**Background**

Plants that palletise heavy goods and load machine tools lift castings, drums and full layers of about 240 kg all day with hoists and two people. They want a floor-mounted robot arm for this work. They run it on their own lines, and their own fitters repair it.

**Goals**

- Carry 240 kg with the wrist centre 2,908 mm from the base's turning axis. The load's centre may lie 120 mm beyond the tool face, and its inertia about the tool axis may be 50 kg m².
- Present the load at any angle, also upside down. The base swings at least 140° each way, the tool 300°.
- Reach at least 60°/s at each of the three large joints and 75°/s at each wrist joint.
- Return to a taught point within ±0.3 mm.
- Stay inside its travel at the three large joints if the control fails.
- Let fitters change any motor without parting the arm's links.
- Keep its position through four weeks without power.

**Constraints**

- 200 arms a year, in the middle of the price range. Two shifts a day.
- At most 2,200 kg, for the plants' lift trucks.
- Existing floor plates, 1,000 mm square, take eight M30 anchors at (±420, ±325) and (±375, ±390) mm from the turning axis.
- Existing grippers need six M16 threads on a 160 mm circle and two 10 mm dowels, opposite each other on a 165 mm circle, 30° from a thread.
- 380 V three-phase supply. Drives and controller stand in a separate cabinet, whose leads must unplug.
- Dry, dusty halls; IP40.
- The maker is a machine builder with its own machine shop. It cannot grind or lap gear teeth, and tooling must pay at this volume.

The designer's answer:

**What the load asks of each joint**

The load weighs 240 × 9.81 = 2,354 N. Its centre lies 268 + 120 = 388 mm from the wrist centre, so it puts 2,354 × 0.388 = 913 N m on J5, and as much on J4 with the wrist bent square. The tilting hand adds some 85 N m. At J3 the load and the arm beyond it make about 6.4 kN m, and at J2, fully stretched, about 18 kN m. Both are estimates, to be confirmed by weighing the links.

**Six joints in series**

A parallel-link palletiser keeps the load level with fewer motors, but it cannot turn a load over. Six rotary joints in series can. J2 stands 350 mm out from J1, the lower arm is 1,230 mm long, and the wrist centre lies 1,318 mm along and 200 mm off J3. J2's range ends 5° short of level, which gives 350 + 1,230 × sin 85° + √(1,318² + 200²) = 2,908 mm. A lower arm of 1,225 mm would reach that only in one level line, and stop 5 mm short at J2's limit.

The lower arm is a single hollow beam beside the centre plane, so the forearm can fold past it. Where it is narrowest from front to back it is about 171 × 276 mm with 21 mm walls. Taken as a plain box under the whole 18 kN m, it sees about 15 MPa. Rounded corners and the shallow scoop raise that somewhat, but stiffness governs here, not strength.

**Holding up the stretched arm**

J2's reducer is rated at 9 kN m, half of what the stretched arm asks. A reducer and motor of twice the rating would put more mass and cost into every arm. A gas-charged cylinder pulls on a 300 mm crank instead. At 200 bar its 70 mm piston and 45 mm rod give π/4 × (70² − 45²) × 20 = 45 kN, or up to 13 kN m. Its line passes through J2 when the arm is upright, where no help is needed. The drive keeps about 5 kN m at full stretch, and holds about 6.5 alone with the arm upright and the forearm stretched; both are estimates. J2's range uses 324 mm of the 380 mm stroke.

**Where the wrist motors go**

Motors for J5 and J6 at the wrist would need no long shafts. But moving two 16 kg motors from 0.43 m behind J3 to 1.318 m ahead of it adds 32 × 9.81 × 1.75 = 550 N m, and J3 has only about 600 N m to spare. All three wrist motors therefore sit behind the elbow and help to balance the forearm.

They drive a tube, a tube inside it, and a solid shaft inside that. Bevel gears turn J5's and J6's drives sideways, and spur gears under an oval cover take them to the wrist axis. J6's shaft passes through J5's hollow reducer, and the hand hangs from that reducer alone. A second fork arm would support it on both sides, at the price of a wider wrist and another aligned bore.

**Torque and speed, joint by joint**

Rated torque is the lesser of the reducer's rating and motor torque × ratio × 0.8.

- J1: 4,900 N m. It has no weight to hold. Its 12,250 N m peak could accelerate the load alone, 240 × 3.3² = 2,600 kg m², at 4.7 rad/s²; the arm's own inertia takes its share.
- J2: 9,000 N m for about 6,500.
- J3: 7,000 N m for about 6,400.
- J4: 14.3 × 3 × 36.75 × 0.8 = 1,260 N m for about 1,000.
- J5: 1,200 N m for about 1,000.
- J6: 1,000 N m, which turns 50 kg m² at 20 rad/s².

Top speeds are 71, 77, 93, 141, 87 and 121°/s. J3's motor is the fastest, at 2,870 rpm of its 3,000.

J4's reducer also carries the forearm on its taper roller bearings: about 4.7 kN m at rest and 7.5 with the controller's limit of 0.6 g, against 8 allowed. An emergency stop makes about 12.8, against 16 for a moment. These loads are estimates to be tested. The 7.5 lies too near its limit to count as shown: the forearm must be weighed first, and the 0.6 g lowered if the sum then passes 8.

**Gears whose flanks stay unground**

Precision cycloidal reducers are bought for all six joints, because lost motion at the joint reaches the tool undivided. The gears ahead of them matter less. J1's pair has 0.2 mm of play at a radius of 143.75 mm, which behind 37.34:1 is 0.2 / 143.75 / 37.34 × 2,908 = 0.11 mm at the wrist centre.

These gears are 16MnCr5, cut and case-hardened. Unground flanks grow noisy with speed, so a 12:18 bevel pair slows J6 ahead of its spur train, which then runs at 7.8 m/s at most. J4's pair still reaches 9.5 m/s.

**Iron castings for the links**

Seven large pieces, from the base to the tilting housing, are ductile iron, sand-cast and milled or turned. Patterns should pay at 200 a year, which is still to be costed. Weldments would need jigs and stress relief, and would struggle to form the closed grease rooms. Casting asks for draft, cored rooms with openings, and about 3 to 4 mm of stock on machined faces. Each reducer sits in a bored pilot, and its screws carry the torque by friction. At J2, sixteen M20 screws at 178 kN each hold 16 × 178 × 0.15 × 0.135 = 58 kN m, against a peak of 22.5.

**Stops that bend before the casting breaks**

J1 to J3 meet steel pins under polyurethane sleeves, just beyond their working ranges. Cast lugs alone would be cheaper, but a broken lug scraps a link. At J2 the drive's peak torque and the weight press the pin with about 107 kN, 38 mm from its seat. Its 42 mm neck then sees 107,000 × 38 / 7,274 = 560 MPa and yields at 650. In a runaway the neck folds, and the pin is pulled and renewed.

**Leads through a turning base**

Cables rise through a fixed tube in J1's hollow reducer. Split glands grip them in the base and over the turret, and the 1.35 m between, loop included, takes J1's 160° each way, well under the 360° a metre allowed. The elbow's eight leads follow the lower arm in corrugated conduit, with slack loops at J2 and J3. Three connectors on the base unplug from the cabinet.

The encoders draw 0.6 mA from three lithium cells behind diodes, whose board the model still shows bare. At a typical 2.4 Ah each, that is 7.2 / 0.0006 = 12,000 hours. The cells are changed one at a time, on a hatch that comes out still connected.

**Building it and repairing it**

The base, J1 and turret go together first, then the lower arm. Elbow and wrist are built on benches. The wrist slides home on two guide dowels while the long shafts are turned from behind until their splines enter. The balancer is pinned with the arm upright, then charged.

Every motor comes off outward. For J2 and J3 the fitter first opens a hub cover and a plug in the reducer to reach the end bolt; at J3 a conduit post comes off too. The brake leaves with the motor, so the links must be secured first, at J2 against the balancer's pull too. The castings have lifting threads for slings, but a lock for J2 isn't in the model yet. An 8 mm pin through reamed holes finds each joint's zero afterwards.

**Check against the brief**

The model that follows keeps J5's ±130°. The wider range that some loads may need, set out below, is not in it.

- Payload of 240 kg: torques met by calculation, except at J3, whose margin of about 9% rests on an estimate. If the weighed links ask more than 7,000 N m, J3 needs a larger reducer and motor. Only J4's reducer has a stated tilting rating, which counts as kept once the forearm is weighed; the other five are to be confirmed. The trial weight is a stack of 240 kg with its centre 118 mm beyond the tool face, since one of 135 kg would try little over half the load.
- 2,908 mm: met, with J2 at 85° forward.
- Load centre and inertia: torques met by calculation, J3's again excepted; J5's and J6's bearings are to be confirmed, as above.
- Any angle: missed in part. J5's ±130° keeps the tool from looking within 50° of straight back along the forearm, so a load can be held upside down only where the forearm dips less than 40°, and a wide one less still: the trial weight, 375 mm square, clears the wrist only to 117°, or 27° of dip. A wider range would take a new wrist, so I ask the buyer: how wide are the loads that the lines turn over, and how far does the forearm dip there?
- Swing: met; J1 ±160° for 140°, J6 ±360° for 300°.
- Speeds: met; the slowest large joint makes 71°/s for 60, the slowest wrist joint 87°/s for 75.
- ±0.3 mm: to be tested.
- Staying inside its travel: met at peak drive torque; a runaway is to be tested.
- Motor change without parting links: every motor comes off so, but J2's lock must be drawn before release.
- Four weeks without power: met by calculation, 12,000 hours for 672.
- Mass: met, 1,988 kg of 2,200.
- Floor and gripper patterns, 380 V, unplugging: met. The foot is 900 mm square on plates of 1,000, with its eight anchors at the given places; the flange has six M16 on 160 mm and two 10 mm dowels on 165 mm, 30° from a thread.
- IP40, and life over two shifts: to be tested, the life of bearings, gears and reducers after it has been worked out.
- Price: not costed; that must be done before release.

A weak spot I accept: the J4 pair's noise. Two more stay open: the hand held from one side, until J5's tilting rating is known; and J3's power cores, which carry their full 26 A in the conduit with nothing to spare. Their heating must be worked out, and thicker cores drawn if it is too much.

One I do not accept unguarded: J2's drive cannot hold the stretched, loaded arm continuously if the balancer loses its gas, and the arm could come down on someone. A pressure sensor therefore sits on the balancer's manifold, with its own lead through J1. When it reads less than J2's angle calls for, or falls silent, the controller must stop the arm, within a distance still to be tested, and set J2's brake. That brake has to hold well over 18,000 / 203 = 89 N m, so it is one of 140 N m, which makes the motor 30 mm longer. If it bites while the arm still moves, it can load the reducer with 140 × 203 = 28 kN m, above the drive's peak of 22.5; the reducer's maker has yet to confirm that.

design.py (build123d, millimetres) builds the pieces and their assembly, and ends with product, the parts list, where each made piece names the folder of its shop programs. Its other words: bodies: what moves as one, the first standing still; joins: how the copies of a body hold; joints: a tree, each at 0 in the pose drawn; loops: pins that close a linkage; couples: gears, screws, belts and cables; cables: drawn only; order: each copy with the way it comes from, and how far; show: about six seconds of the product at work; stands: false if it is held, hung or bolted down; mounted: what a wall, door or bench holds; yearly: how many are made in a year; spec: the ratings, loads, sizes and flows of such a product; drives: what moves each axis; tools: tool points with their payload. Part 1 of 5:

FILE: design.py
"""Heavy six-axis arm: 240 kg at 2,908 mm. Cast iron links, six servo motors, six cycloidal reducers and a geared wrist."""

import functools
import math
from bisect import bisect
from itertools import accumulate
from typing import NamedTuple

from build123d import *


class Bolts(NamedTuple):
    """A ring of socket cap screws."""
    count: int
    size: int
    length: int
    circle: float
    start: float = 0

    @property
    def points(self):
        return [polar(self.circle / 2, self.start + 360 * k / self.count) for k in range(self.count)]


class Reducer(NamedTuple):
    """A cycloidal reducer. Its case bears on z = 0, its pilot and gears lie behind that, and its carrier ends at z = out."""
    name: str
    outside: int
    flange: int
    pilot: int
    back: int
    out: int
    carrier: int
    recess: int  # how deep the carrier sits in its link
    shaft: int  # the input's outside
    case_bolts: Bolts
    out_bolts: Bolts
    grip: int  # metal under the heads of the carrier's screws
    ratio: float
    kg: tuple  # case, carrier, input
    dowel: int  # from the axis to the carrier's dowel
    sunk: int = 0  # counterbores of the case's screws


class Motor(NamedTuple):
    """A servo motor. Its flange bears on z = 0, and its shaft points to +z."""
    name: str
    side: int
    corner: int
    flange: int
    pilot: float
    frame: int
    brake: int
    encoder: int
    shaft: int
    reach: int
    key: tuple  # width and height above the shaft, or a spline
    end_thread: int
    bolts: Bolts
    kg: int
    socket: int  # the power connector's thread
    box: int = 0  # height of the terminal box under its sockets


class Bearing(NamedTuple):
    name: str
    bore: int
    outside: int
    width: int
    kind: str = "deep-groove ball bearing {}-2RS C3"


class Spline(NamedTuple):
    """An involute spline, centred on its flanks. tip, root and neck are the shaft's diameters; minor and major the hub's."""
    module: float
    teeth: int
    length: int

    tip = property(lambda self: self.module * (self.teeth + 2))
    root = property(lambda self: self.module * (self.teeth - 2.5))
    neck = property(lambda self: math.ceil(self.root) - 1)
    minor = property(lambda self: self.module * (self.teeth - 1))
    major = property(lambda self: self.module * (self.teeth + 2.5))


class Bevel(NamedTuple):
    """A straight bevel gear, whose mate's axis stands square to its own. The apex is the origin."""
    module: float
    teeth: int
    mate: int  # its teeth
    front: float  # from the apex

    angle = property(lambda self: math.atan2(self.teeth, self.mate))  # of the pitch cone

    def on_back_cone(self, height):
        """Radius and z of the point that stands so many modules over the pitch circle."""
        return self.module * (self.teeth / 2 + height * math.cos(self.angle)), self.module * (self.mate / 2 - height * math.sin(self.angle))


def polar(radius, angle):
    return radius * math.cos(math.radians(angle)), radius * math.sin(math.radians(angle))


def facing(origin, normal, x=None):
    """A plane at origin that looks along normal."""
    return Plane(origin, x or ((0, 1, 0) if normal[0] else (1, 0, 0)), normal)


UP, DOWN, RIGHT, LEFT, FRONT, BACK = (0, 0, 1), (0, 0, -1), (1, 0, 0), (-1, 0, 0), (0, -1, 0), (0, 1, 0)

# Axes
J2_OUT, J2_HIGH = 350, 932
LOWER_ARM, ELBOW_OFFSET, FOREARM, WRIST = 1230, 200, 1318, 268
LEAN, DIP = -7, 36
J1_RANGE, J2_RANGE, J3_RANGE, J4_RANGE, J5_RANGE, J6_RANGE = (-160, 160), (-55, 85), (-105, 60), (-180, 180), (-130, 130), (-360, 360)

# Shop standards
STOCK = 4  # on machined faces of castings
LEAD_IN = 1
EDGE, SHEET_EDGE, FOOT_EDGE = 1, 0.5, 2  # the chamfer on cut edges that a hand meets, on those of thin covers, and round the foot
# A diamond pin bears only across the line to the pilot or dowel that it pairs with: its lands, in diameters; how far its distance from a pilot, and from a dowel, may be off
DIAMOND_LAND, PILOT_SCATTER, DOWEL_SCATTER = 0.2, 0.2, 0.1
STRAP_DIAMOND, PLATE_DIAMOND = 5, 6  # the heads that stand in through holes are smaller than their shanks, so that the strap or the plate keeps the pin in
PILOT_DEPTH = 16
PILOT_PLAY = 0.04  # comes off the spigot
SLIP = 0.02  # comes off a keyed seat, so that a bearing passes over it
# The interference of a keyed hub, by its seat: its friction alone carries the peak torque. Hubs of 50 and 85 go on at 110 C, well under their temper.
# Those of 20 are drawn on cold with 7 kN, by a screw in the shaft's end, so that neither heat nor force reaches a bearing.
SHRINK = {20: 0.01, 50: 0.03, 85: 0.03}
PULLER, PULLER_OUT, DRAW_THREAD = 8, 20, (8, 16)  # two threads in each such gear, so far outside its bore; the thread in the shaft's end, and its depth
CLAW_GROOVE = (2.5, 5, 6)  # for a puller, round each such coupling: deep, wide, from its free end
PRESS = 0.05
TIGHT, EASY = 0.01, 0.01  # one ring of each bearing is tight (k5 on a shaft, M6 in a bore), and the other slides (H6 in a bore, g5 on a pin)
# Shims set a bevel pair's contact and backlash; each is chosen from 0.2 to 0.8 in steps of 0.05. One under each cartridge's flange moves its gear with no bearing pulled.
# The shim behind the head of a nested shaft has a mate under the circlip, and the two add up to 1.0; the through shaft's far bearing floats.
# These head shims are chosen from the measured mounting distance, before the bearing is pressed on.
SHIM = 0.5
RELIEF = 0.6  # on a shaft between two bearing seats
FLOAT = 0.5  # end play of a floating shaft
COUPLING_GAP = 1  # between a coupling and its long shaft's shoulder, which leaves room for the shims
RUNNING = 0.1  # between the parts of a bought unit
PITCH = {3: 0.5, 4: 0.7, 5: 0.8, 6: 1, 8: 1.25, 10: 1.5, 12: 1.75, 16: 2, 20: 2.5}
TAP_DRILL = {3: 2.5, 4: 3.3, 5: 4.2, 6: 5, 8: 6.8, 10: 8.5, 12: 10.2, 16: 14, 20: 17.5}
CLEARANCE = {3: 3.4, 4: 4.5, 5: 5.5, 6: 6.6, 8: 9, 10: 11, 12: 13.5, 16: 17.5, 20: 22}
HEAD = {3: (5.5, 2.5), 4: (7, 3), 5: (8.5, 4), 6: (10, 5), 8: (13, 6), 10: (16, 8), 12: (18, 10), 16: (24, 14), 20: (30, 17)}  # ISO 4762: across, key
COUNTERBORE = {6: 11, 8: 15, 10: 18, 12: 20, 16: 26, 20: 33}
CIRCLIP = {20: (19, 1.2, 1.3, 25), 25: (23.9, 1.2, 1.3, 31), 50: (47, 2, 2.15, 59), 85: (81.5, 3, 3.15, 96)}  # DIN 471: groove, clip, groove width, outside
BORE_CLIP, EYE_CLIP = (55, 2, 2.15, 45.6), (93.5, 3, 3.15, 79)  # DIN 472 for bores of 52 and 90: groove, clip, groove width, inside
SHIM_RING = {20: 28, 25: 35}  # DIN 988: outside
J4_SPLINE, J5_SPLINE, J6_SPLINE, MOTOR_SPLINE = Spline(1.25, 58, 18), Spline(1.25, 37, 20), Spline(1, 17, 15), Spline(1, 20, 17)  # assembled with molybdenum grease
SPLINE_ANGLE = 25  # the steepest hob, where the standard has 30 degrees
SPLINE_PLAY, SPLINE_LEAD, RUN_OUT = 0.05, 1.2, 12  # off the shaft's teeth; the chamfer on both parts; the neck that the hob runs out in
PLUG, CARRIER_PLUG, PLUG_PITCH = (12, 10), (24, 12), 1.5  # DIN 906 taper plugs, which tighten and seal in their threads: size, length
EYE_BOLT = (16, 24)  # the lifting threads of the castings, for swivel eyebolts of 1.5 t: size, depth
TUBE_KEY, SHAFT_KEY = (8, 7, 22, 4), (6, 6, 18, 3.5)  # DIN 6885 A: width, height, length, depth in the shaft. The tubes' key is sized to their walls and 130 N m, not to their diameters
O_RING_CORD, O_RING_LEAD = 3, 3  # the lead-in of a bore that an O-ring enters is at 30 degrees
SEAL_PRESS = 0.3  # on the rubber outside of a shaft seal
# Each axis is zeroed by a ground pin that passes through one link, or a strap dowelled to it, into a reamed hole in the next
ZERO_PIN, ZERO_DEEP = 8, 16
STRAP, STRAP_DOWEL, STRAP_DOWELS, STRAP_SCREW = (20, 12), (6, 20), [(-13, 0), (13, 0)], (6, 20)  # bridges the J4 or the J6 reducer: wide, thick

# The screws of each case and carrier hold at least five times the rated torque by friction (12.9, friction 0.15), and a diamond pin clocks each carrier.
# The J4 reducer's main bearings carry the forearm: 4.7 kN m at rest, with the payload's centre 138 beyond the flange. The controller holds the payload's
# acceleration to 0.6 g (with the arm stretched, 3.4 rad/s2 of J3 or 2 of J2), which makes 7.5 kN m. An emergency stop at J3's peak torque makes 12.8, within their momentary rating.
J1_REDUCER = Reducer("hollow cycloidal reducer 4900 N m 37.34:1", 520, 36, 440, 90, 70, 390, 8, 160, Bolts(16, 16, 65, 482, 11.25), Bolts(12, 20, 70, 320, 15), 38, 37.34, (42, 100, 9), 160)
J2_REDUCER = Reducer("cycloidal reducer 9000 N m 203:1", 430, 32, 360, 70, 60, 330, 8, 70, Bolts(16, 16, 60, 396, 11.25), Bolts(16, 20, 75, 270, 11.25), 42, 203, (20, 84, 2), 135)
J3_REDUCER = Reducer("cycloidal reducer 7000 N m 185:1", 370, 28, 310, 76, 55, 255, 8, 60, Bolts(24, 12, 45, 342, 7.5), Bolts(16, 20, 70, 200, 11.25), 40, 185, (19, 59, 1.4), 88)
J4_REDUCER = Reducer("hollow cycloidal reducer 1400 N m 36.75:1, taper roller main bearings for a tilting moment of 8000 N m (16000 momentary), sealed and greased", 272, 112, 214, 24, 120, 196, 6, 96,
                     Bolts(12, 10, 70, 246, 15), Bolts(10, 12, 70, 160, 18), 50, 36.75, (20, 24, 1.8), 80, 60)
J5_REDUCER = Reducer("hollow cycloidal reducer 1200 N m 36.75:1", 232, 18, 186, 32, 56, 150, 25, 60, Bolts(12, 10, 35, 209, 15), Bolts(12, 12, 45, 116, 15), 28, 36.75, (5, 10.5, 1), 39)
J6_REDUCER = Reducer("cycloidal reducer 1000 N m 41:1", 192, 30, 150, 46, 38, 132, 6, 36, Bolts(16, 8, 35, 172, 11.25), Bolts(12, 12, 30, 102, 15), 12, 41, (4, 8, 0.3), 32, 10)
CARRIER_DOWEL = (10, 24)
REDUCERS = (J1_REDUCER, J2_REDUCER, J3_REDUCER, J4_REDUCER, J5_REDUCER, J6_REDUCER)
SHOULDER_MOTOR = Motor("servo motor 380 V 11 kW 70 N m 33 A, wound for 3000 rpm, 24 V brake of 140 N m, absolute encoder, 24 V fan", 236, 310, 24, 230, 330, 100, 40, 42, 80, (12, 3), 12, Bolts(4, 12, 40, 265, 45), 82, 40)
MAIN_MOTOR = Motor("servo motor 380 V 7.5 kW 48 N m 27 A, wound for 3000 rpm, 24 V brake, absolute encoder", 180, 230, 20, 114.3, 230, 62, 33, 35, 70, (10, 3), 8, Bolts(4, 12, 35, 200, 45), 38, 40)
WRIST_MOTOR = Motor("servo motor 380 V 3 kW 14.3 N m 7 A, wound for 3000 rpm, splined shaft, 24 V brake, absolute encoder", 130, 165, 14, 110, 220, 65, 35, 22, 50, MOTOR_SPLINE, 8, Bolts(4, 8, 30, 145, 45), 16, 23, 55)
MOTOR_SPIGOT, MOTOR_COLLAR = 4, 6
FAN_GUARD, FAN_COWL = (246, 36), 494  # across and thick; where the cowl ends
SIGNAL_SOCKET, SOCKET_HIGH, SOCKET_PITCH = 17, 16, {17: 1, 23: 1, 40: 1.5}  # M17, M23 and M40 circular connectors
B6010, B6904, B6205, B6004 = Bearing("6010", 50, 80, 16), Bearing("6904", 20, 37, 9), Bearing("6205", 25, 52, 15), Bearing("6004", 20, 42, 12)
B6805, B6909, B6910, B6917 = Bearing("6805", 25, 37, 7), Bearing("6909", 45, 68, 12), Bearing("6910", 50, 72, 12), Bearing("6917", 85, 120, 18)
B6907, B22210 = Bearing("6907", 35, 55, 10), Bearing("22210", 50, 90, 28, "spherical roller bearing {}, sealed, with a grease groove,")
TUBE_SEAL, FOREARM_SEAL = (115, 130, 12), (55, 72, 8)  # radial shaft seals: shaft, outside, width
J4_SEAL, J5_SEAL, PLATE_SEAL = (90, 110, 12), (55, 68, 8), (45, 60, 7)  # they close the elbow's gearbox round and between the tubes
CARTRIDGE_SEAL, NESTED_SEAL = (50, 72, 8), (20, 32, 7)  # they close the bevel case toward the forearm
# A stop is a tough pin with a thick shank deep in its casting (EN-GJS-500-7, which yields at 320 MPa) and a short neck under a polyurethane sleeve. Its dog meets it square
# to the swing, 38 from the seat. The drive's peak torque and the load's weight press it with 107 kN at J2 and 91 at J3: 560 MPa in the neck, which yields at 650.
# In a runaway the neck folds at 8 kN m and 220 kN, with 285 MPa at most in the wall at the bore's mouth; the pin is then pulled and renewed.
STOP_PIN, STOP_NECK, STOP_DEEP, STOP_BOSS, STOP_PRESS = 70, 42, 110, 66, 0.03
BUFFER, BUFFER_BORE = (80, 60), 41  # the sleeve is stretched 2 % over its pin
DOG_DRAFT = 1.2

# Gears. They dip in fluid grease (NLGI 00). Their flanks stay as cut and hardened, where a gear maker would grind or lap them
# The J1 pair lies over its reducer, so J1 is filled by level: to the middle of the teeth, dipped 44 under the mouth of a roof port (about 10.7 l)
MODULE, BACKLASH = 2.5, 0.1
J1_TEETH, J4_TEETH, J5_TEETH, WRIST_TEETH = (25, 115), (28, 84), (34, 78), (48, 64, 72)  # the J4 pinion passes clear of the smaller J5 wheel
LARGE_MITRE, SMALL_MITRE = Bevel(4, 22, 22, 34), Bevel(3.5, 16, 16, 20)
NESTED_PINION, NESTED_WHEEL = Bevel(3.5, 12, 18, 24), Bevel(3.5, 18, 12, 15.5)  # they slow J6 ahead of its spur train, which so runs at 7.8 m/s at most
BEVEL_ADDENDUM, BEVEL_BACKLASH = 0.9, 0.16
J1_CENTRES, ELBOW_CENTRES = MODULE * sum(J1_TEETH) / 2, MODULE * sum(J4_TEETH) / 2
IDLER_Y = MODULE * (WRIST_TEETH[1] + WRIST_TEETH[2]) / 2
CROSS_Y = IDLER_Y + MODULE * (WRIST_TEETH[0] + WRIST_TEETH[1]) / 2
WRIST_FACE, ELBOW_FACE, J1_FACE = 20, 24, 30  # tooth widths

# Base
FOOT, FOOT_THICK, FOOT_CORNER = 900, 40, 50
ANCHORS = [(sx * x, sy * y) for x, y in ((420, 325), (375, 390)) for sx in (1, -1) for sy in (1, -1)]  # for ISO 4762 M30 screws, whose heads are 45 across, without washers
FOOT_HOLES = [(sx * 420, sy * 240) for sx in (1, -1) for sy in (1, -1)]  # lifting threads
TURRET_FLOOR = 440
J1_OUTPUT = TURRET_FLOOR - J1_REDUCER.out
BASE_TOP = J1_OUTPUT + J1_REDUCER.recess
BASE_CEILING = J1_OUTPUT - J1_REDUCER.grip
BASE_SKIN = [(0, 30), (440, 30), (440, FOOT_THICK), (410, FOOT_THICK, 26), (345, 325, 50), (225, 366, 10), (222, BASE_TOP + STOCK), (0, BASE_TOP + STOCK)]
BASE_ROOM = [(0, -10), (394, -10), (326, 304, 36), (190, 338), (184, BASE_CEILING - STOCK), (0, BASE_CEILING - STOCK)]
WINDOWS, WINDOW_TALL, WINDOW_HIGH = {30: 170, 150: 170, 225: 210, 315: 210}, 140, 168  # angle: width. The rear two pass clear of the connectors' box, whose walls stay whole
J1_STOP, J1_DOG, DRAINS = (0, -350, 422), 67, [polar(262, 45 + 90 * k) for k in range(4)]  # half the width of the turret's dog, which meets the stop at 162 degrees
J1_OUTLET, GREASE_WAY = polar(115, 30), 10  # the J1 grease goes in at the turret's roof and out here, under the carrier, where a hose reaches it through a window
J1_ZERO, J1_ZERO_BOSS, J1_ZERO_EAR = (-294, 0), 434, (444, 474)  # the top of the base's boss; the turret's ear, from and to
PANEL_Y, PANEL_HIGH, PANEL = 425, 165, (370, 190, 4)  # the connector plate
PANEL_SCREWS = [(x, y) for x in (-171, -90, 90, 171) for y in (-82, 82)]
GLAND_X, CONNECTOR_PITCH, LEVERS = -50, 80, (57, 160)  # across and along a housing's open locking levers
CONNECTORS = [(GLAND_X + k * CONNECTOR_PITCH, 0) for k in (-1, 1, 0)]  # size 24 B bulkhead housings, upright: power for J1 and J2, power for J3 to J6, signals
CONNECTOR_SCREWS = [(x, y) for x in (-16, 16) for y in (-65, 65)]
BOX_WIDE, BOX_BACK, BOX_WALL = 420, 250, 22  # the closed box behind the plate
BOARD, BOARD_AT, BOARD_POSTS, BOARD_GAP = (64, 100, 1.6), (115, 0), [(x, y) for x in (-27, 27) for y in (-45, 45)], 15
HATCH, HATCH_WINDOW, HATCH_SCREWS = (100, 140, 4), (74, 110), [(x, y) for x in (-30, 30) for y in (-62, 62)]  # the board comes out on its own hatch, and the cells are changed one at a time
BOARD_PLUG, CELLS, CELL_PEG = (-18, -42), (30, 5, -20), (23.25, 6, 2.64)  # three AA holders, each with two pegs: along, across, hole
TUBE_PLAY = 0.15  # within the h11 that a shaft seal bears
CABLE_TUBE, TUBE_FLANGE, TUBE_BOLTS = (TUBE_SEAL[0], 101), (156, 10), Bolts(4, 8, 20, 137, 45)
TUBE_O_RING = 22  # over the tube's flange
TUBE_BUSH = (115, 89, 6, 20)  # guards each rim of the tube: outside, inside, collar, spigot
BUSH_BARB, BUSH_GROOVE = 102, (103, 12, 18)  # the bush's barb snaps into a groove in the tube: across, and from and to under the rim
EARTH, TERMINAL = (-80, 80), (14, 1, 19)  # the earth screw in the base's ceiling; its ring terminal: across, thick, long

# Harness. A split gland grips every lead as it leaves the base's box, and a second one over the turret; the length between them takes the twist of J1.
# It also has a service loop in the base: with the first gland opened, through a window, the connector plate draws out 400.
GLAND, GLAND_WINDOW, GLAND_BOLTS = (108, 17), 78, Bolts(4, 6, 25, 94, 45)
SERVICE_LOOP, RISE = 100, 120  # the radii of the loop, and of the bend up into the cable tube
BRACKET, BRACKET_POSTS = 8, [(-55, 100), (-5, 100)]
IN_CONDUIT = {"J3 power": (0, -9.5), "J4 power": (0, 13), "J5 power": (11, 7), "J6 power": (-11, 7), "J3 encoder": (12, -8.5), "J4 encoder": (0, 3), "J5 encoder": (14, -2.5), "J6 encoder": (-14, -2.5)}
ARM_BUNDLE, SPREAD = -14, 1.25  # where the conduit's leads lie in the glands, and how much further apart
IN_GLAND = {"J1 power": (12, 23), "J2 power": (24, 4), "J1 encoder": (13, -12), "J2 encoder": (26, -15), "fan": (16, -24), "pressure": (-4, 30), "earth": (-2, -31),
            **{name: (round(ARM_BUNDLE + SPREAD * u), round(SPREAD * v)) for name, (u, v) in IN_CONDUIT.items()}}
LEADS = {name: 6 for name in IN_GLAND} | {f"J{k} power": 17 if k < 4 else 10 for k in range(1, 7)} | {"earth": 5}  # diameters
AT_CONNECTOR = {"J1 power": (6, 26), "J2 power": (6, 0), "J3 power": (-6, -22), "J4 power": (-8, 36), "J5 power": (-8, 22), "J6 power": (8, 14), "earth": (-8, -40), "J1 encoder": (-8, -16), "J2 encoder": (-12, -26),
                "fan": (-8, -36), "pressure": (4, 30), "J3 encoder": (2, -18), "J4 encoder": (6, -4), "J5 encoder": (-4, -4), "J6 encoder": (12, 12)}  # where each lead leaves its connector's insert

# Turret
TURRET_WALL = 24
TURRET_SKIN = [(0, TURRET_FLOOR - STOCK), (284, TURRET_FLOOR - STOCK), (284, 500, 60), (250, 606, 50), (0, 630)]
J1_ROOM = [(0, 420), (216, 420), (216, 454), (221, 459), (221, 486), (252, 500, 14), (226, 584, 14), (0, 602)]
DECK, DECK_NOSE = 645, 80  # the J1 motor's face, and its radius round the cable tube
J1_MOTOR_ANGLE = 38
CENTRE_GEAR_Z, CENTRE_GEAR_BORE, CENTRE_GEAR_BOLTS = 549, 140, Bolts(6, 8, 40, 176, 30)
PINION_WASHER, KEEPER = (44, 5), (62, 8)
J2_CASE_X, J2_MOTOR_X = -100, 30
SHOULDER_R = 228
# The prow rises from the J1 drum to a round nose, which holds the J2 stop and runs out into the shoulder's drum.
# Its rows: z, y of the stem, radius of the edge on the arm's side, and x on the motor's side at each station from the stem to the back
PROW = [(452, -262, 30, 60, 120, 172, 214, 240), (500, -322, 30, 57, 116, 170, 214, 242), (560, -394, 30, 52, 106, 162, 210, 242), (630, -478, 30, 44, 87, 138, 194, 240),
        (700, -560, 26, 37, 60, 102, 172, 234), (760, -627, 16, 35, 45, 68, 148, 228), (815, -658, 10, 35, 42, 54, 130, 220), (865, -641, 14, 35, 41, 52, 120, 212),
        (915, -609, 14, 34, 41, 52, 116, 206), (965, -582, 10, 32, 40, 52, 114, 202), (1015, -556, 10, 30, 40, 52, 112, 198)]
PROW_ROOM = [(500, -284, 12, 48, 98, 146, 188, 216), (560, -356, 12, 43, 86, 138, 186, 218), (630, -440, 12, 33, 66, 114, 170, 216), (700, -523, 10, 19, 37, 78, 147, 210),
             (760, -594, 8, 12, 21, 44, 122, 204), (820, -634, 8, 11, 18, 30, 104, 196), (880, -640, 8, 10, 17, 28, 96, 188)]
PROW_STATIONS, PROW_SIDE, PROW_BACK, PROW_DRAFT, PROW_RIM = (0.04, 0.16, 0.36, 0.64, 1), -96, -16, 2.5, 8
RIB = [(-300, 790), (-164, 790, 30), (-22, 600)]  # y, z: the top and the back of the pointed rib in which the flank ends
SADDLE = [(204, 42), (227, 66, 40), (238, 270)]  # radius, x: the scoop under the J2 motor
PROW_WINDOW = [(-446, 684, 16), (-262, 532), (-84, 532), (-84, 636), (-172, 752, 12), (-312, 630, 60)]  # on the arm's side, for the core
CHEEK_ROOM = [(-124, 660), (-124, 874, 6), (-190, 756), (-190, 660)]  # the prow's room runs up behind the drum
CHEEK_POCKET = [(-127, 1020, 6), (-128, 1084, 20), (-176, 1122, 20), (-212, 1122, 6)]
CHEEK = [(-100, 560), (-102, 1090, 40), (-170, 1150, 40), (-350, 1140), (-350, 700), (-250, 560)]  # y, z
TAIL = [(120, 452, 600, -190, 110, 3, 0), (240, 470, 650, -190, 60, 3, 0), (350, 570, 780, -195, 40, 3.5, 0), (460, 720, 915, -200, 36, 3.5, 0), (550, 783, 955, -200, 36, 3.5, 0), (636, 783, 955, -200, 36, 3.5, 0)]  # y, z, x
J2_STOP_R, J2_STOP_ANGLE, J2_STOPPED, J2_STOP_PAD = 272, 205, 88, 46  # its angle from +y; the dogs meet it at 88 degrees forward and 56.5 back; the radius of its seat
J2_DOG_X, J2_NOSE_X, J2_HEEL = (-154, -228), -112, 96  # the dogs' sides, how far their noses reach, and the lower one's width
J2_ZERO, J2_ZERO_X, J2_ZERO_GUIDE = (38, -264), -106, 44  # as y, z from J2, through the lower dog into a boss on the turret; its reamed length in the dog
TURRET_EYES = [(-1, -200, 1148), (-82, 550, 952)]
J2_PORTS = [polar(165, a) for a in (0, 70, 110, 180)]
J1_PORTS = [polar(185, a) for a in (-8, 152, 172, 204)]

# Balancer
BALANCER_X, BALANCER_SPAN, BALANCER_CRANK, BALANCER_ANGLE = -290, 900, 300, -4
STROKE, CYLINDER_FLOOR, PISTON = 380, 90, 28  # J2 uses 324 in its range and 339 at its stop; the piston would meet the gland at 96 degrees
EYE, EYE_WIDE = 120, 40
PIN, PIN_DEEP, PIN_COLLAR, PIN_BOSS = 60, 78, 21, 58
PIN_GROOVE, PIN_LOCK = (54, 12.5), (12, 25)  # root and width, half way down the seat, where it bears least; the set screw that stands in it
PIN_FACE = BALANCER_X + B22210.width / 2 + PIN_COLLAR
PIVOT = (polar(BALANCER_SPAN, BALANCER_ANGLE)[0] - J2_OUT, polar(BALANCER_SPAN, BALANCER_ANGLE)[1] + J2_HIGH)
CRANK = polar(BALANCER_CRANK, BALANCER_ANGLE)
ACCUMULATOR, MANIFOLD = (130, 185, 122), (365, 415)  # across, long, off the axis; from and to
ACCUMULATOR_PORT = (20, 16)  # M20 x 1.5
SENSOR, SENSOR_PORT, SENSOR_LONG = (36, 50), (14, 12), 95  # the pressure sensor's place on the manifold, between the cylinder and an accumulator; M14 x 1.5; its length with its plug

# Lower arm
ARM_WALL = 21
J2_OUTPUT = J2_CASE_X - J2_REDUCER.out
J3_CASE_X, J3_MOTOR_X = -180, -55
J3_OUTPUT = J3_CASE_X - J3_REDUCER.out
ARM = [(30, -306, -172, -221, 221, 4, 0), (165, -316, -184, -216, 216, 4, 0), (300, -386, -210, -196, 196, 4, 0), (450, -415, -230, -170, 170, 4, 0), (700, -425, -245, -146, 146, 4, 0),
       (920, -425, -254, -138, 138, 4, 0), (1080, -388, -252, -142, 142, 4, 0), (1210, -380, -244, -160, 160, 4, 0)]  # z, x, y
FLUTE = [(350, -224, -164, -85, 85, 2, 0), (450, -238, -178, -85, 85, 2, 0), (700, -253, -193, -85, 85, 2, 0), (920, -262, -202, -85, 85, 2, 0), (1000, -261, -201, -85, 85, 2, 0)]  # the scoop along the inner face
LOWER_HUB, UPPER_HUB = (230, -320, 170), (172, -395, 138)  # radius, far face, radius of the opening
HUB_COVER, HUB_RELIEF = 4, 7
ARM_EYE = (-313, 0, LOWER_ARM + UPPER_HUB[0])
LOWER_COVER_BOLTS, UPPER_COVER_BOLTS = Bolts(8, 8, 20, 372, 22.5), Bolts(8, 8, 20, 300, 197)  # a conduit post stands in the first place of the upper ring
POST = (30, 105)
LOWER_POST, TURRET_CLAMP = (-356, -115, 262), (-215, -20, 604)
CONDUIT, CLAMP_HIGH, CLAMP_HEADINGS = 44, 41, (180, -92, -75, -44, -48)
CLAMP_SCREW, CLAMP_GRIP, POST_SCREW = (10, 20), 8, (10, 130)  # one screw holds each clamp down, through its post if it has one
CLAMP_DOWEL, CLAMP_DOWEL_AT, CLAMP_DOWEL_PROUD = (4, 16), (10, 0), 6  # a dowel in each joint sets the clamp's heading and keeps it

# Elbow housing, from the J4 axis above J3
ELBOW_WALL = 20
J4_CASE_Y, GEARBOX_Y, PLATE_THICK, PLATE_STOCK = -310, 275, 25, 30
ELBOW = [(J4_CASE_Y - STOCK, -140, 140, -140, 140, 2, 0), (-255, -136, 136, -140, 140, 2, 0), (-170, -112, 128, -142, 142, 2.3, 0), (-95, -84, 136, -146, 146, 2.8, 0),
         (10, -82, 144, -148, 148, 2.8, 0), (90, -84, 146, -144, 144, 2.7, 0), (175, -116, 132, -128, 128, 2.3, 0)]  # y, z, x
ELBOW_R = 186
WRIST_MOTORS = [polar(ELBOW_CENTRES, 0), polar(ELBOW_CENTRES, 197), (0, 0)]  # J4, J5, J6 as x, z
GEARBOX_FRONT, BULKHEAD_Y = 141, 171
GEARBOX_RADII, GEARBOX_MOUTH, SIDE_LOBE = (138, 90, 88), (113, 64, 58), 160  # round the wheels, the J4 and the J5 pinion; x of the J4 pinion's lobe
LOBE_WAIST, FAR_WAIST = 24, 700  # the radius of that lobe's waists; from the hump's centre to those of the J5 lobe's long ones
# The gearbox swells to a round hump over the wheels, and its side lobe is domed in front. Its rows: y, the three radii, and how far the hump's centre stands over the axis
GEARBOX = [(GEARBOX_FRONT, 124, 40, 48, 8), (149, 136, 55, 68, 14), (163, 147, 68, 81, 17), (183, 153, 80, 87, 17), (208, 153, 87, 88, 15), (234, 148, 90, 88, 10), (258, 141, 90, 88, 3), (GEARBOX_Y + STOCK, *GEARBOX_RADII, 0)]
GEARBOX_ROOM = [(BULKHEAD_Y, 129, 50, 58, 16), (194, 131, 60, 58, 16), (226, 127, 64, 58, 12), (246, *GEARBOX_MOUTH, 0), (GEARBOX_Y + 20, *GEARBOX_MOUTH, 0)]
PLATE_SCREWS = [*(polar(125, a) for a in (62, 95, 128, 262, 298)), (SIDE_LOBE + 77, 0), (SIDE_LOBE - 8, 77), (SIDE_LOBE - 8, -77), (-208, -41), (-130, -116), (-150, 33)]
PLATE_HOLES = (80, 96, PLATE_SEAL[1] - 6)  # for both pinions, and for the J5 tube
PLATE_DOWELS, DOWEL = [polar(125, 78), polar(125, 280)], (8, 24)
J4_WHEEL_Y = BULKHEAD_Y + B6917.width
WHEEL_HUB = 6
J5_WHEEL_Y = J4_WHEEL_Y + WHEEL_HUB + ELBOW_FACE + 10
J3_STOP_R, J3_STOP_ANGLES, J3_STOP_X, J3_STOPPED = 262, (157.5, 67.5), -214, 63  # their angles from +y; the dog meets each 3 degrees beyond the range
J3_STOPS, J3_LUG_END, J3_DOG_X = [polar(J3_STOP_R, angle) for angle in J3_STOP_ANGLES], J3_STOP_X + STOP_DEEP + 28, (-228, -308)
J3_ZERO, J3_ZERO_EAR = (0, -215), (-222, -160)  # as y, z from J3, through an ear on the drum into the dog
J4_STRAP, J4_ZERO = (-144, -282, 0), 12  # the strap's screw; the pin's place along the forearm
ELBOW_EYES = [(0, -200, 131), (0, 50, 145)]
ELBOW_CLAMPS = [(141, 10, 28), (132, 78, -42)]
ELBOW_PORTS, J3_PORTS = [(183, 22), (183, -22)], [(-42, -104), (42, -104), (-105, 40), (105, 40)]
BULKHEAD_HOLES = [polar(90, a) for a in (-20, 30, 110, 138)]  # they hold the casting on the mill, and are plugged

# Forearm and wrist body; the wrist body from the wrist centre, with y back along the forearm
J4_OUTPUT = J4_CASE_Y - J4_REDUCER.out
CARTRIDGE_FACE, CARTRIDGE_FLANGE, CARTRIDGE_D, CARTRIDGE_BOLTS = 150, (132, 12), 100, Bolts(6, 6, 25, 117, 30)
WRIST_BACK = CROSS_Y + CARTRIDGE_FACE
FOREARM_LONG = FOREARM - WRIST_BACK + J4_OUTPUT
FOREARM_FLANGE, FOREARM_BOLTS = (226, 22), Bolts(10, 12, 45, 196, 18)
FOREARM_SKIN = [(113, 36), (96, 125), (86, 215), (84, 290), (83, 375)]  # radius, from the J4 carrier
BARREL_X, J5_CASE_X, COVER_X = 100, 128, 212
OVAL, OVAL_ROOM = (126, 100), (96, 80)  # radii at J5 and at the cross shafts
COVER, COVER_WALL, COVER_STOCK = 23, 8, 3
COVER_PLUGS = [(111, 49), (228, -56)]
WRIST_BODY = [(236, -128, 104, -84, 84, 3, 0), (300, -136, 114, -92, 92, 3.2, 0), (380, -130, 112, -94, 94, 3, 0), (440, -100, 98, -96, 96, 2.2, 0)]  # y, -x, z
LID, LID_AT, LID_NOSE = (190, 150, 8), (-26, 342, 102), 6
LID_SCREWS = [(x, y) for x in (-82, 82) for y in (-62, 0, 62)]
IDLER_PIN_DEEP, J5_PORTS = 30, [(150, 62), (150, -62)]
BEVEL_DRAIN, WRIST_EYE = (11, 345, -93), (124, 170, 112)  # the bevel case is filled through its lid
GUIDE, GUIDE_DEEP, GUIDES = (10, 60), 20, [(side * FOREARM_BOLTS.circle / 2, 0) for side in (1, -1)]  # two dowels take the wrist 40 before home, the splines 23 and 17, the pilot 12

# Places along a bevel shaft, from the apex
NESTED_FRONT, TUBE_FRONT = 44, 56
TUBE_CLIP = CARTRIDGE_FACE + CARTRIDGE_FLANGE[1]
J5_GEARS = 170
TUBE_END = 196
SHAFT_CLIP = TUBE_END + SHIM
J6_GEARS = SHAFT_CLIP + CIRCLIP[20][2]
SHAFT_END = 222
COUPLING, SLEEVE, MOTOR_SLEEVE = (38, 100), (66, 180), (32, 80)  # across, long
LONG_TUBE_START, LONG_SHAFT_START = 308, 268
APEX_Y = CROSS_Y - FOREARM
LONG_TUBE, LONG_SHAFT = GEARBOX_Y + B6909.width + 1 + PLATE_SEAL[2] - APEX_Y - LONG_TUBE_START, 985
J4_TUBE_START, J4_TUBE = J4_CASE_Y - 6, (92, 60)  # outside, inside
J5_TUBE, J6_SHAFT = (FOREARM_SEAL[0], 35), 28

# Tilting housing and tool flange, from the wrist centre
J5_OUTPUT = J5_CASE_X - J5_REDUCER.out
END_FACE, END_COVER, END_BOLTS = -82, (192, 7), Bolts(8, 6, 16, 174, 22.5)
END_SPIGOT, END_O_RING = (160, 10.5), 6
J6_CASE_Z, J6_FLOOR = -200, -130
J6_CARTRIDGE, J6_CARTRIDGE_BOLTS, J6_FRONT = (64, 96, 10), Bolts(4, 6, 20, 81, 45), 38
NECK_R, NECK_FLUTE = 96, (16, 100, 44)  # the flutes between the J6 screws: across, off the axis, long
J5_ZERO, J5_ZERO_EAR = polar(134, 36), (74, 96)  # as y, z, through an ear on the collar into the wrist body
J6_STRAP, J6_ZERO = (-98, 0, -131), 18  # the strap's screw; the pin's place from the tool face
TOOL_FLANGE, TOOL_RECESS = 192, (125, 18)
TOOL_BOLTS, TOOL_THREAD, TOOL_DOWELS = Bolts(6, 16, 40, 160, 90), 24, [polar(82.5, 120), polar(82.5, 300)]
VENT_TOP, VENT_SIDE = (-10, 0, 107), (0, -52)
J6_PORTS = [facing((0, way[1] * (NECK_R - 4), J6_FLOOR - 13), way) for way in (FRONT, BACK)]

# Test weight: a stack of square plates, drawn up under their carrier by four tie bolts that lie in slots in two of their sides
WEIGHT_CARRIER, WEIGHT_PLATE, WEIGHT_PLATES, WEIGHT_CORNER, WEIGHT_EDGE = (375, 40), (356, 25), 8, 6, 3  # across and thick; how many plates; the corners' radius and the edges' chamfer
WEIGHT_CLOCK, WEIGHT_GRIP = -30, 20  # how the square stands to the tool face; metal under the heads of the carrier's screws
TIE_BOLT, TIE_WASHER, TIE_SLOT = (20, 240), (21, 37, 3), 22  # ISO 7089 washer: bore, outside, thick
TIE_BOLTS = [(x, y) for x in (-157, 157) for y in (-82, 82)]

SHOULDER = Pos(0, -J2_OUT, J2_HIGH) * Rot(LEAN, 0, 0)
UPPER = SHOULDER * Pos(0, 0, LOWER_ARM) * Rot(DIP - LEAN, 0, 0) * Pos(0, 0, ELBOW_OFFSET)
FORK = UPPER * Pos(0, -FOREARM, 0)
HAND = FORK * Rot(-DIP, 0, 0)

# Mounting faces, each in the frame of the link that carries it
J1_FACE_PLANE = facing((0, 0, TURRET_FLOOR), DOWN)
J2_FACE = facing((J2_CASE_X, -J2_OUT, J2_HIGH), LEFT)
J3_FACE = facing((J3_CASE_X, 0, -ELBOW_OFFSET), LEFT)
J4_FACE = facing((0, J4_CASE_Y, 0), FRONT)
J5_FACE = facing((J5_CASE_X, 0, 0), LEFT)
J6_FACE = facing((0, 0, J6_CASE_Z), DOWN)
J1_MOTOR_FACE = facing((*polar(J1_CENTRES, J1_MOTOR_ANGLE), DECK), UP)
J2_MOTOR_FACE = facing((J2_MOTOR_X, -J2_OUT, J2_HIGH), RIGHT)
J3_MOTOR_FACE = facing((J3_MOTOR_X, 0, -ELBOW_OFFSET), RIGHT)
GEARBOX_FACE = facing((0, GEARBOX_Y, 0), BACK)
COVER_FACE = facing((COVER_X, 0, 0), RIGHT)
PANEL_FACE = facing((0, PANEL_Y, PANEL_HIGH), (0, *polar(1, 3)))
GLAND_FACE = facing((GLAND_X, BOX_BACK + BOX_WALL, PANEL_HIGH), BACK)
J1_STOP_FACE = facing(J1_STOP, UP)
J2_STOP_FACE = facing((J2_CASE_X, polar(J2_STOP_R, J2_STOP_ANGLE)[0] - J2_OUT, polar(J2_STOP_R, J2_STOP_ANGLE)[1] + J2_HIGH), LEFT)
J3_STOP_FACES = [facing((J3_STOP_X, u, v - ELBOW_OFFSET), LEFT) for u, v in J3_STOPS]
J4_STRAP_FACE, J6_STRAP_FACE = facing(J4_STRAP, LEFT, FRONT), facing(J6_STRAP, LEFT, DOWN)
UPPER_POST = facing((UPPER_HUB[1], 0, LOWER_ARM), LEFT).from_local_coords(UPPER_COVER_BOLTS.points[0])
CLAMP_FACES = [Plane(facing(at, way).location * Rot(0, 0, heading)) for at, way, heading in zip((TURRET_CLAMP, LOWER_POST, UPPER_POST, *ELBOW_CLAMPS), (UP, LEFT, LEFT, RIGHT, RIGHT), CLAMP_HEADINGS)]


# Sculpted bodies

def section(x, y0, y1, z0, z1, n, mid, slope, side):
    """The outline across X at x: y0 to y1 wide at height mid, z0 to z1 high. n: 2 an ellipse, 3 full, 6 nearly square; (above, below) if they differ. Both halves lean in from mid by slope, the draft."""
    y, half, edges = (y0 + y1) / 2, (y1 - y0) / 2, []
    for high, power in zip((z1 - mid, z0 - mid), n if isinstance(n, tuple) else (n, n)):
        if abs(high) < 1e-6:
            edges.append(Edge.make_line((x, y1, mid), (x, y0, mid)))
            continue
        lean = min(slope * abs(high), 0.6 * half)
        turns = [k * math.pi / 400 for k in range(401)]
        rise = [abs(math.sin(t)) ** (2 / power) if 0 < k < 400 else 0 for k, t in enumerate(turns)]
        fine = [Vector(x, y + (half - lean * r) * math.copysign(abs(math.cos(t)) ** (2 / power), math.cos(t)), mid + high * r) for t, r in zip(turns, rise)]
        run = [0, *accumulate((b - a).length for a, b in zip(fine, fine[1:]))]
        spots = [(bisect(run, s := run[-1] * k / 12) - 1, s) for k in range(1, 12)]
        points = [fine[0], *(fine[i] + (fine[i + 1] - fine[i]) * ((s - run[i]) / (run[i + 1] - run[i])) for i, s in spots), fine[-1]]
        ways = [Vector(0, -lean, way * high).normalized() * (run[-1] / 12) for way in (1, -1)]
        edges.append(Edge.make_spline(points, ways, parameters=list(range(13)), scale=False))
    return Wire([edges[side < 0], Edge.make_line((x, y0, mid), (x, y1, mid))] if side else edges)


def rounded(s, depth, how):
    """Rows that close the end s over depth: a "dome", a barrel about "y" or "z" (which narrows at its tip, for draft), or "flat" with an edge of that radius."""
    x, y0, y1, z0, z1, n, mid = s
    y, out = (y0 + y1) / 2, []
    for f in (0.12, 0.2, 0.3, 0.4, 0.5, 0.6, 0.7, 0.8, 0.87, 0.93, 0.97, 0.99, 1):
        fy, fz = {"dome": (f, f), "y": (1, f), "z": (f, 1 - (1 - f) ** 4 * 1.3), "flat": (1, 1)}[how]
        edge = abs(depth) * (1 - f) * (how == "flat")
        out.append((x + depth * (1 - math.sqrt(1 - f * f)), y + (y0 - y) * fy + edge, y + (y1 - y) * fy - edge, mid + (z0 - mid) * fz + edge, mid + (z1 - mid) * fz - edge, n, mid))
    return out


def even(rows):
    """Rows at even steps, on curves that pass through the given ones and never overshoot them: a loft through uneven sections bulges."""
    flat = [(*r[:5], *(r[5] if isinstance(r[5], tuple) else (r[5], r[5])), r[6]) for r in rows]
    steps = [math.hypot(b[0] - a[0], max(abs(v - u) for u, v in zip(a[1:5], b[1:5]))) for a, b in zip(flat, flat[1:])]
    rates = [[(v - u) / h for u, v in zip(a, b)] for a, b, h in zip(flat, flat[1:], steps)]
    slopes = [rates[0], *([2 * p * q / (p + q) if p * q > 0 else 0 for p, q in zip(a, b)] for a, b in zip(rates, rates[1:])), rates[-1]]
    out, count = [], min(max(round(sum(steps) / 15), 20), 40)
    for i in range(count):
        s, k = i * sum(steps) / (count - 1), 0
        while k < len(steps) - 1 and s > steps[k]:
            s, k = s - steps[k], k + 1
        t, h = s / steps[k], steps[k]
        r = [(1 + 2 * t) * (1 - t) ** 2 * a + t * (1 - t) ** 2 * h * p + t * t * (3 - 2 * t) * b + t * t * (t - 1) * h * q for a, b, p, q in zip(flat[k], flat[k + 1], slopes[k], slopes[k + 1])]
        out.append((*r[:5], (r[5], r[6]), r[7]))
    return out


def laid(rows, wall, start, end, past):
    rows = [(*r[:5], r[5] if len(r) > 5 else 2.5, r[6] if len(r) > 6 else (r[3] + r[4]) / 2) for r in rows]
    if wall:
        slope = lambda k, i: (rows[min(k + 1, len(rows) - 1)][i] - rows[max(k - 1, 0)][i]) / (rows[min(k + 1, len(rows) - 1)][0] - rows[max(k - 1, 0)][0])
        rows = [(r[0], *(r[i] + wall * math.hypot(1, slope(k, i)) * (1 if i % 2 else -1) for i in range(1, 5)), *r[5:]) for k, r in enumerate(rows)]
    for way, how in ((1, start), (-1, end)):
        first, rest = (rows[0], rows[1:]) if way > 0 else (rows[-1], rows[-2::-1])
        first = (first[0] + way * (wall if how else -past * bool(wall)), *first[1:])
        rows = ((rounded(first, way * max(how[0] - wall, 1), how[1]) if how else [first]) + rest)[::way]
    return even(rows)


def body(rows, wall=0.0, start=None, end=None, side=0, past=1.0, draft=1.5, at=Plane.XY):
    """A smooth solid along X through rows (x, y0, y1, z0, z1, n, mid); n and mid may be left off; mid = z0 (a flat bottom) is for solid bodies with square or dome ends only.
    start, end: (depth, "dome", "y", "z" or "flat") closes that end inside the first or last x, round or with an edge radius, and the next row lies further in than depth; None cuts it square and leaves it open.
    With wall: the room inside, which runs past an open end. side: 1 or -1 gives only what lies above or below mid; a room then reaches 1 past it, so that a half shell is the one less the other. at: where X, Y and Z lie."""
    rows = [(*r[:6], r[6] - side * bool(wall)) for r in laid(rows, wall, start, end, past)]
    near = [(rows[max(k - 1, 0)], rows[min(k + 1, len(rows) - 1)]) for k in range(len(rows))]
    steep = [min(math.hypot(1, max(abs(b[1] - a[1]), abs(b[2] - a[2])) / (b[0] - a[0])), 4) for a, b in near]
    return Solid.make_loft([at * section(*r, math.tan(math.radians(draft)) * s, side) for r, s in zip(rows, steep)])


# Features. The helpers add to, or cut from, the part that is being built.

class Seat(NamedTuple):
    """A milled face or bore: its floor lies on plane, and all above it is cleared to height. outline: a diameter or a face."""
    name: str
    plane: Plane
    outline: object
    height: float = 3 * STOCK
    lead: float = 0  # the lead-in at the mouth of a fit
    slope: int = 45  # of the lead-in, from the axis

    def solid(self):
        if isinstance(self.outline, Face):
            return Solid.extrude(self.plane * self.outline, self.plane.z_dir * self.height)
        r = self.outline / 2
        mouth = [(r, self.height - self.lead), (r + self.lead * math.tan(math.radians(self.slope)), self.height)] if self.lead else [(r, self.height)]
        return spun([(0, 0), (r, 0), *mouth, (0, self.height)], self.plane)


class Holes(NamedTuple):
    """Drilled holes that go in from plane. A tapped one has its thread's size and depth; above: metal that may stand over the plane."""
    name: str
    plane: Plane
    points: list
    d: float
    depth: float
    thread: int = 0
    thread_depth: float = 0
    reamed: bool = False
    above: float = 0
    pitch: float = 0  # of a fine thread

    def solids(self):
        r = self.d / 2
        mouth = [(self.thread / 2, self.above), (self.thread / 2, -self.thread_depth), (r, -self.thread_depth)] if self.thread else [(r, self.above)]
        drill = spun([(0, self.above), *mouth, (r, -self.depth), (0, -self.depth - r * math.tan(math.radians(31)))])
        return [drill.moved(self.plane.location * Pos(x, y)) for x, y in self.points]


class Rim(NamedTuple):
    """A chamfer round the outside of a machined face, which lies on plane. outline: a diameter or a face."""
    plane: Plane
    outline: object
    size: float = EDGE
    name: str = "chamfer"

    def wire(self, more=0):
        wire = self.outline.outer_wire() if isinstance(self.outline, Face) else Wire.make_circle(self.outline / 2)
        return wire.offset_2d(more, Kind.ARC) if more else wire

    def solid(self):
        if isinstance(self.outline, Face):
            kept = Solid.extrude_taper(Plane.XY.offset(-self.size - 3) * Face(self.wire(3)), (0, 0, self.size + 4), 45)
            return prism(Face(self.wire(2)), -self.size - 2.5, 0.5).cut(kept).moved(self.plane.location)
        r = self.outline / 2
        return spun([(r - self.size - STOCK, STOCK), (r + self.size + 4 + STOCK, STOCK), (r + 2, -self.size - 2)], self.plane)


def tapped(name, plane, points, size, depth, above=0):
    return Holes(name, plane, points, TAP_DRILL[size], depth + 3 * PITCH[size], size, depth, above=above)


def tapped_through(name, plane, points, size, thick):
    return tapped(name, plane, points, size, thick + 2.5 * PITCH[size])


def ports(name, plane, points, thick, above=0):
    """Threads through a wall, for taper plugs."""
    return Holes(name, plane, points, PLUG[0] - PLUG_PITCH, thick + 5.5 * PLUG_PITCH, PLUG[0], thick + 2.5 * PLUG_PITCH, above=above, pitch=PLUG_PITCH)


def lifting(at, deeper=0):
    return tapped("lifting thread", facing(at, UP), [(0, 0)], EYE_BOLT[0], EYE_BOLT[1] + deeper, above=4)


def lifting_boss(at):
    """Keeps a lifting thread blind."""
    return spun([(0, -40), (15, -40), (21, -10), (0, -10)], Plane(at))


def tapped_for(name, plane, bolts, grip):
    """Blind threads for a ring of screws that pass through grip of another piece."""
    return tapped(name, plane, bolts.points, bolts.size, bolts.length - grip + 3)


def clear_for(name, plane, bolts, depth):
    return Holes(name, plane, bolts.points, CLEARANCE[bolts.size], depth)


def zero_hole(at, way, depth=ZERO_DEEP, above=0):
    return Holes("zero hole", facing(at, way), [(0, 0)], ZERO_PIN, depth, reamed=True, above=above)


def strap_seat(face):
    """What a link needs to take a zero strap."""
    size, length = STRAP_SCREW
    return [Seat("strap seat", face, oblong(58, 34, 12)), tapped("strap screw", face, [(0, 0)], size, length - STRAP[1] + 3), Holes("strap dowels", face, STRAP_DOWELS, STRAP_DOWEL[0], STRAP_DOWEL[1] / 2 + 2, reamed=True)]


def clamp_dowel(face):
    return Holes("clamp dowel", face, [CLAMP_DOWEL_AT], CLAMP_DOWEL[0], CLAMP_DOWEL[1] - CLAMP_DOWEL_PROUD + 2, reamed=True)


def clamp_holes(face, depth):
    """What a link needs to take a conduit clamp, or its post."""
    return [tapped("clamp screw", face, [(0, 0)], CLAMP_SCREW[0], depth), clamp_dowel(face)]


def shifted(plane, x, y, z=0):
    return Plane(plane.from_local_coords((x, y, z)), plane.x_dir, plane.z_dir)


def machine(features):
    for cuts in ([f.solid() for f in features if isinstance(f, Seat)], [f.solid() for f in features if isinstance(f, Rim)], [s for f in features if isinstance(f, Holes) for s in f.solids()]):
        if cuts:
            add(cuts, mode=Mode.SUBTRACT)


def outline(points):
    """A face through corners (u, v) or (u, v, radius)."""
    edges, ends = [], []
    for k, p in enumerate(points):
        at = Vector(*p[:2])
        if len(p) > 2:
            a, b = ((Vector(*points[(k + s) % len(points)][:2]) - at).normalized() for s in (-1, 1))
            half = math.radians(a.get_angle(b)) / 2
            ends.append((at + a * (p[2] / math.tan(half)), at + b * (p[2] / math.tan(half))))
            edges.append(Edge.make_three_point_arc(ends[-1][0], at + (a + b).normalized() * (p[2] / math.sin(half) - p[2]), ends[-1][1]))
        else:
            ends.append((at, at))
    edges += [Edge.make_line(a[1], b[0]) for a, b in zip(ends, ends[1:] + ends[:1]) if (a[1] - b[0]).length > 1e-6]
    return Face(Wire(edges))


def spun(points, plane=Plane.XY):
    """The solid that a half section of (radius, height) sweeps about the plane's normal."""
    return Solid.revolve(Plane.XZ * outline(points), 360, Axis.Z).moved(plane.location)


def rod(d, start, end, plane=Plane.XY):
    return Solid.make_cylinder(d / 2, abs(end - start), plane.offset(min(start, end)))


def oblong(width, height, radius):
    return outline([(sx * width / 2, sy * height / 2, radius) for sx, sy in ((1, -1), (1, 1), (-1, 1), (-1, -1))])

def hull(circles):
    """The face that a band round circles (u, v, radius), listed anticlockwise, encloses."""
    ways = []
    for (u, v, r), (u2, v2, r2) in zip(circles, circles[1:] + circles[:1]):
        ways.append(math.degrees(math.atan2(v2 - v, u2 - u) - math.acos((r - r2) / math.hypot(u2 - u, v2 - v))))
    on = lambda c, angle: Vector(c[0], c[1]) + Vector(*polar(c[2], angle))
    edges = []
    for k, c in enumerate(circles):
        edges.append(Edge.make_three_point_arc(on(c, ways[k - 1]), on(c, ways[k - 1] + (ways[k] - ways[k - 1]) % 360 / 2), on(c, ways[k])))
        edges.append(Edge.make_line(on(c, ways[k]), on(circles[(k + 1) % len(circles)], ways[k])))
    return Face(Wire(edges))


def lobed(radius, lobes):
    """A round face with round lobes (u, v, radius, radius of its waists), listed anticlockwise."""
    edges, feet = [], []
    for u, v, r, blend in lobes:
        centre, angle = Vector(u, v), math.degrees(math.atan2(v, u))
        half = math.degrees(math.acos(((radius + blend) ** 2 + centre.length ** 2 - (r + blend) ** 2) / (2 * centre.length * (radius + blend))))
        necks = []
        for side in (-1, 1):
            hub = Vector(*polar(radius + blend, angle + side * half))
            foot, neck = hub * (radius / (radius + blend)), centre + (hub - centre) * (r / (r + blend))
            edges.append(Edge.make_three_point_arc(*(foot, hub + ((foot + neck) / 2 - hub).normalized() * blend, neck)[::-side]))
            necks.append(neck)
        edges.append(Edge.make_three_point_arc(necks[0], centre + Vector(*polar(r, angle)), necks[1]))
        feet.append((angle - half, angle + half))
    for (_, start), (end, _) in zip(feet, feet[1:] + feet[:1]):
        edges.append(Edge.make_three_point_arc(*(Vector(*polar(radius, start + f * ((end - start) % 360))) for f in (0, 0.5, 1))))
    return Face(Wire(edges))


def prism(face, start, end, plane=Plane.XY):
    return Solid.extrude(plane.offset(start) * face, plane.z_dir * (end - start))


def tapered(plane, *levels, ruled=True):
    """A solid through faces at heights: (height, face), ..."""
    return Solid.make_loft([(plane.offset(height) * face).outer_wire() for height, face in levels], ruled)


def pad(plane, width, length, radius, levels):
    """A rounded boss through levels (height, how much smaller it is all round)."""
    return tapered(plane, *((height, oblong(width - 2 * less, length - 2 * less, max(radius - less, 4))) for height, less in levels))


def section_of(corners):
    """A turned piece's half section as (radius, z), from corners (diameter, z) or (diameter, z, chamfer)."""
    points = [Vector(c[0] / 2, c[1]) for c in corners]
    out = []
    for k, c in enumerate(corners):
        near = (points[k - 1], points[(k + 1) % len(points)]) if len(c) > 2 else ()
        out += [points[k] + (q - points[k]).normalized() * c[2] for q in near] or [points[k]]
    return [(round(p.X, 4), round(p.Y, 4)) for p in out]


def turn(corners):
    revolve(Plane.XZ * outline(section_of(corners)), Axis.Z)


def groove(d, z, way=1):
    """The corners of a circlip groove that begins at z."""
    root, _, wide, _ = CIRCLIP[d]
    return [(d, z), (root, z), (root, z + way * wide), (d, z + way * wide)]


def keyseat(d, z, key):
    """A closed keyseat on +x of a shaft, with its middle at z."""
    width, _, length, depth = key
    add(prism(slot(length, width), d / 2 - depth, d / 2 + 1, Plane((0, 0, z), (0, 0, 1), RIGHT)), mode=Mode.SUBTRACT)


def slot(length, width):
    return hull([(-(length - width) / 2, 0, width / 2), ((length - width) / 2, 0, width / 2)])


def keyway_top(bore, key):
    """How far from the axis a hub's keyway reaches."""
    return bore / 2 + (key[1] - key[3] if len(key) > 2 else key[1]) + 0.3


def keyway(bore, start, end, key):
    width = key[0] + 0.02
    add(Solid.make_box(keyway_top(bore, key), width, end - start, Plane((0, -width / 2, start))), mode=Mode.SUBTRACT)


def half_tooth(module, teeth, radius, backlash, pressure_angle=20):
    """Half the angle that an involute tooth spans at radius."""
    pitch, pressure = module * teeth / 2, math.radians(pressure_angle)
    here = math.acos(min(1, pitch * math.cos(pressure) / radius))
    return math.degrees((math.pi * module / 2 - backlash) / (2 * pitch) + math.tan(pressure) - pressure - math.tan(here) + here)


def spur_gap(teeth):
    """A tooth gap about +x."""
    pitch = MODULE * teeth / 2
    root, form, tip = pitch - 1.25 * MODULE, pitch - 0.85 * MODULE, pitch + 1.1 * MODULE
    half = lambda r: 180 / teeth - half_tooth(MODULE, teeth, r, BACKLASH)
    flank = [(root, half(form) - math.degrees((0.17 + 2.5 / teeth) * MODULE / root)), (form, half(form)), (pitch, half(pitch)), (tip, half(tip))]
    a, b = ([Vector(*polar(r, side * h)) for r, h in flank] for side in (-1, 1))
    return Face(Wire([Edge.make_line(a[0], a[1]), Edge.make_three_point_arc(*a[1:]), Edge.make_line(a[3], b[3]), Edge.make_three_point_arc(*b[:0:-1]), Edge.make_line(b[1], b[0]), Edge.make_line(b[0], a[0])]))


def tip_of(teeth):
    return MODULE * (teeth + 2)


def spur_teeth(teeth, start, end):
    """Cuts the teeth into a turned rim between start and end."""
    gap = prism(spur_gap(teeth), start, end)
    add([gap.rotate(Axis.Z, 360 * (k + 0.5) / teeth) for k in range(teeth)], mode=Mode.SUBTRACT)


def spline_corners(spline, diameters, play):
    """The corners of a shaft's teeth, at these diameters on each flank. One tooth stands on +x."""
    flank = [(d / 2, half_tooth(spline.module, spline.teeth, d / 2, play, SPLINE_ANGLE)) for d in diameters]
    tooth = [*((r, -half) for r, half in flank), *flank[::-1]]
    return [polar(r, angle + 360 * k / spline.teeth) for k in range(spline.teeth) for r, angle in tooth]


def spline_teeth(spline, start, end):
    """Cuts the teeth into a shaft's end between start and end."""
    corners = spline_corners(spline, (spline.root + 0.2, spline.minor - 0.6, spline.module * spline.teeth, spline.tip + 0.4), SPLINE_PLAY)
    gaps = [outline((corners + corners[:4])[k:k + 8]) for k in range(4, len(corners), 8)]
    add([prism(gap, start, end) for gap in gaps], mode=Mode.SUBTRACT)


def spline_hole(spline):
    """The outline of a hub's broach."""
    return spline_corners(spline, (spline.minor - 0.1, spline.module * spline.teeth, spline.module * (spline.teeth + 1.2), spline.major), 0)


def spline_bore(spline, start, end):
    add(prism(outline(spline_hole(spline)), start, end), mode=Mode.SUBTRACT)


def spline_end(spline, end, shoulder):
    """The corners of a splined end, from its face over the teeth and the neck to the shoulder."""
    root = end + math.copysign(spline.length, shoulder - end)
    return [(spline.tip, end, SPLINE_LEAD), (spline.tip, root), (spline.neck, root), (spline.neck, shoulder)]


def bevel_rim(gear):
    """The corners of a bevel gear's blank, from its front face over the tips to the foot of the back cone."""
    (r, z), foot = gear.on_back_cone(BEVEL_ADDENDUM), gear.on_back_cone(-1.75)
    return [(2 * gear.front * r / z, gear.front), (2 * r, z), (2 * foot[0], foot[1])]


def bevel_gap(gear):
    """A tooth gap about +x, in the plane that touches the back cone: two flanks and a full round root."""
    pitch, teeth = Vector(gear.teeth, 0, gear.mate) * (gear.module / 2), gear.teeth / math.cos(gear.angle)
    across = Plane(pitch, (0, 1, 0), pitch)
    def corner(height):
        swing = (180 / teeth - half_tooth(gear.module, teeth, gear.module * (teeth / 2 + height), BEVEL_BACKLASH)) / math.cos(gear.angle)
        r, z = gear.on_back_cone(height)
        ray = Vector(*polar(r, swing), z)
        return across.to_local_coords(ray * (pitch.length / ray.dot(across.z_dir)))
    flank = [corner(height) for height in (-0.66, 0.15, BEVEL_ADDENDUM + 0.15)]
    other = [Vector(-p.X, p.Y) for p in flank]
    bottom = Vector(0, flank[0].Y - math.copysign(0.98 * flank[0].X, flank[2].Y - flank[0].Y))
    return [across * e for e in (Edge.make_three_point_arc(*flank[::-1]), Edge.make_three_point_arc(flank[0], bottom, other[0]), Edge.make_three_point_arc(*other), Edge.make_line(other[2], flank[2]))]


def bevel_teeth(gear):
    gap = Wire(bevel_gap(gear))
    cutter = Solid.make_loft([scale(gap, f, about=(0, 0, 0), mode=Mode.PRIVATE).wire() for f in (0.55, 1.06)], True)
    add([cutter.rotate(Axis.Z, 360 * (k + 0.5) / gear.teeth) for k in range(gear.teeth)], mode=Mode.SUBTRACT)


def reducer_seat(face, reducer, deep=PILOT_DEPTH + 4):
    """What a housing needs to take a reducer's case. Behind the pilot its core widens, or the bore runs on, so that raw iron stays 6 or more off the case."""
    return [Seat("reducer pilot", face.offset(-deep), reducer.pilot, deep, LEAD_IN), tapped_for("case screws", face, reducer.case_bolts, reducer.flange - reducer.sunk)]


def carrier_dowel(floor, reducer):
    return Holes("carrier dowel", floor, [(reducer.dowel, 0)], CARRIER_DOWEL[0], CARRIER_DOWEL[1] / 2 + 2, reamed=True)


def carrier_seat(floor, reducer):
    """What a link needs to take a reducer's carrier, whose face lies on floor."""
    return [Seat("carrier pilot", floor, reducer.carrier, reducer.recess, LEAD_IN), clear_for("carrier screws", floor, reducer.out_bolts, reducer.grip + 2), carrier_dowel(floor, reducer)]


def stop_seat(face):
    return [Seat("buffer seat", face, 2 * STOP_BOSS + 6), Seat("stop bore", face.offset(-STOP_DEEP), STOP_PIN, STOP_DEEP, LEAD_IN)]
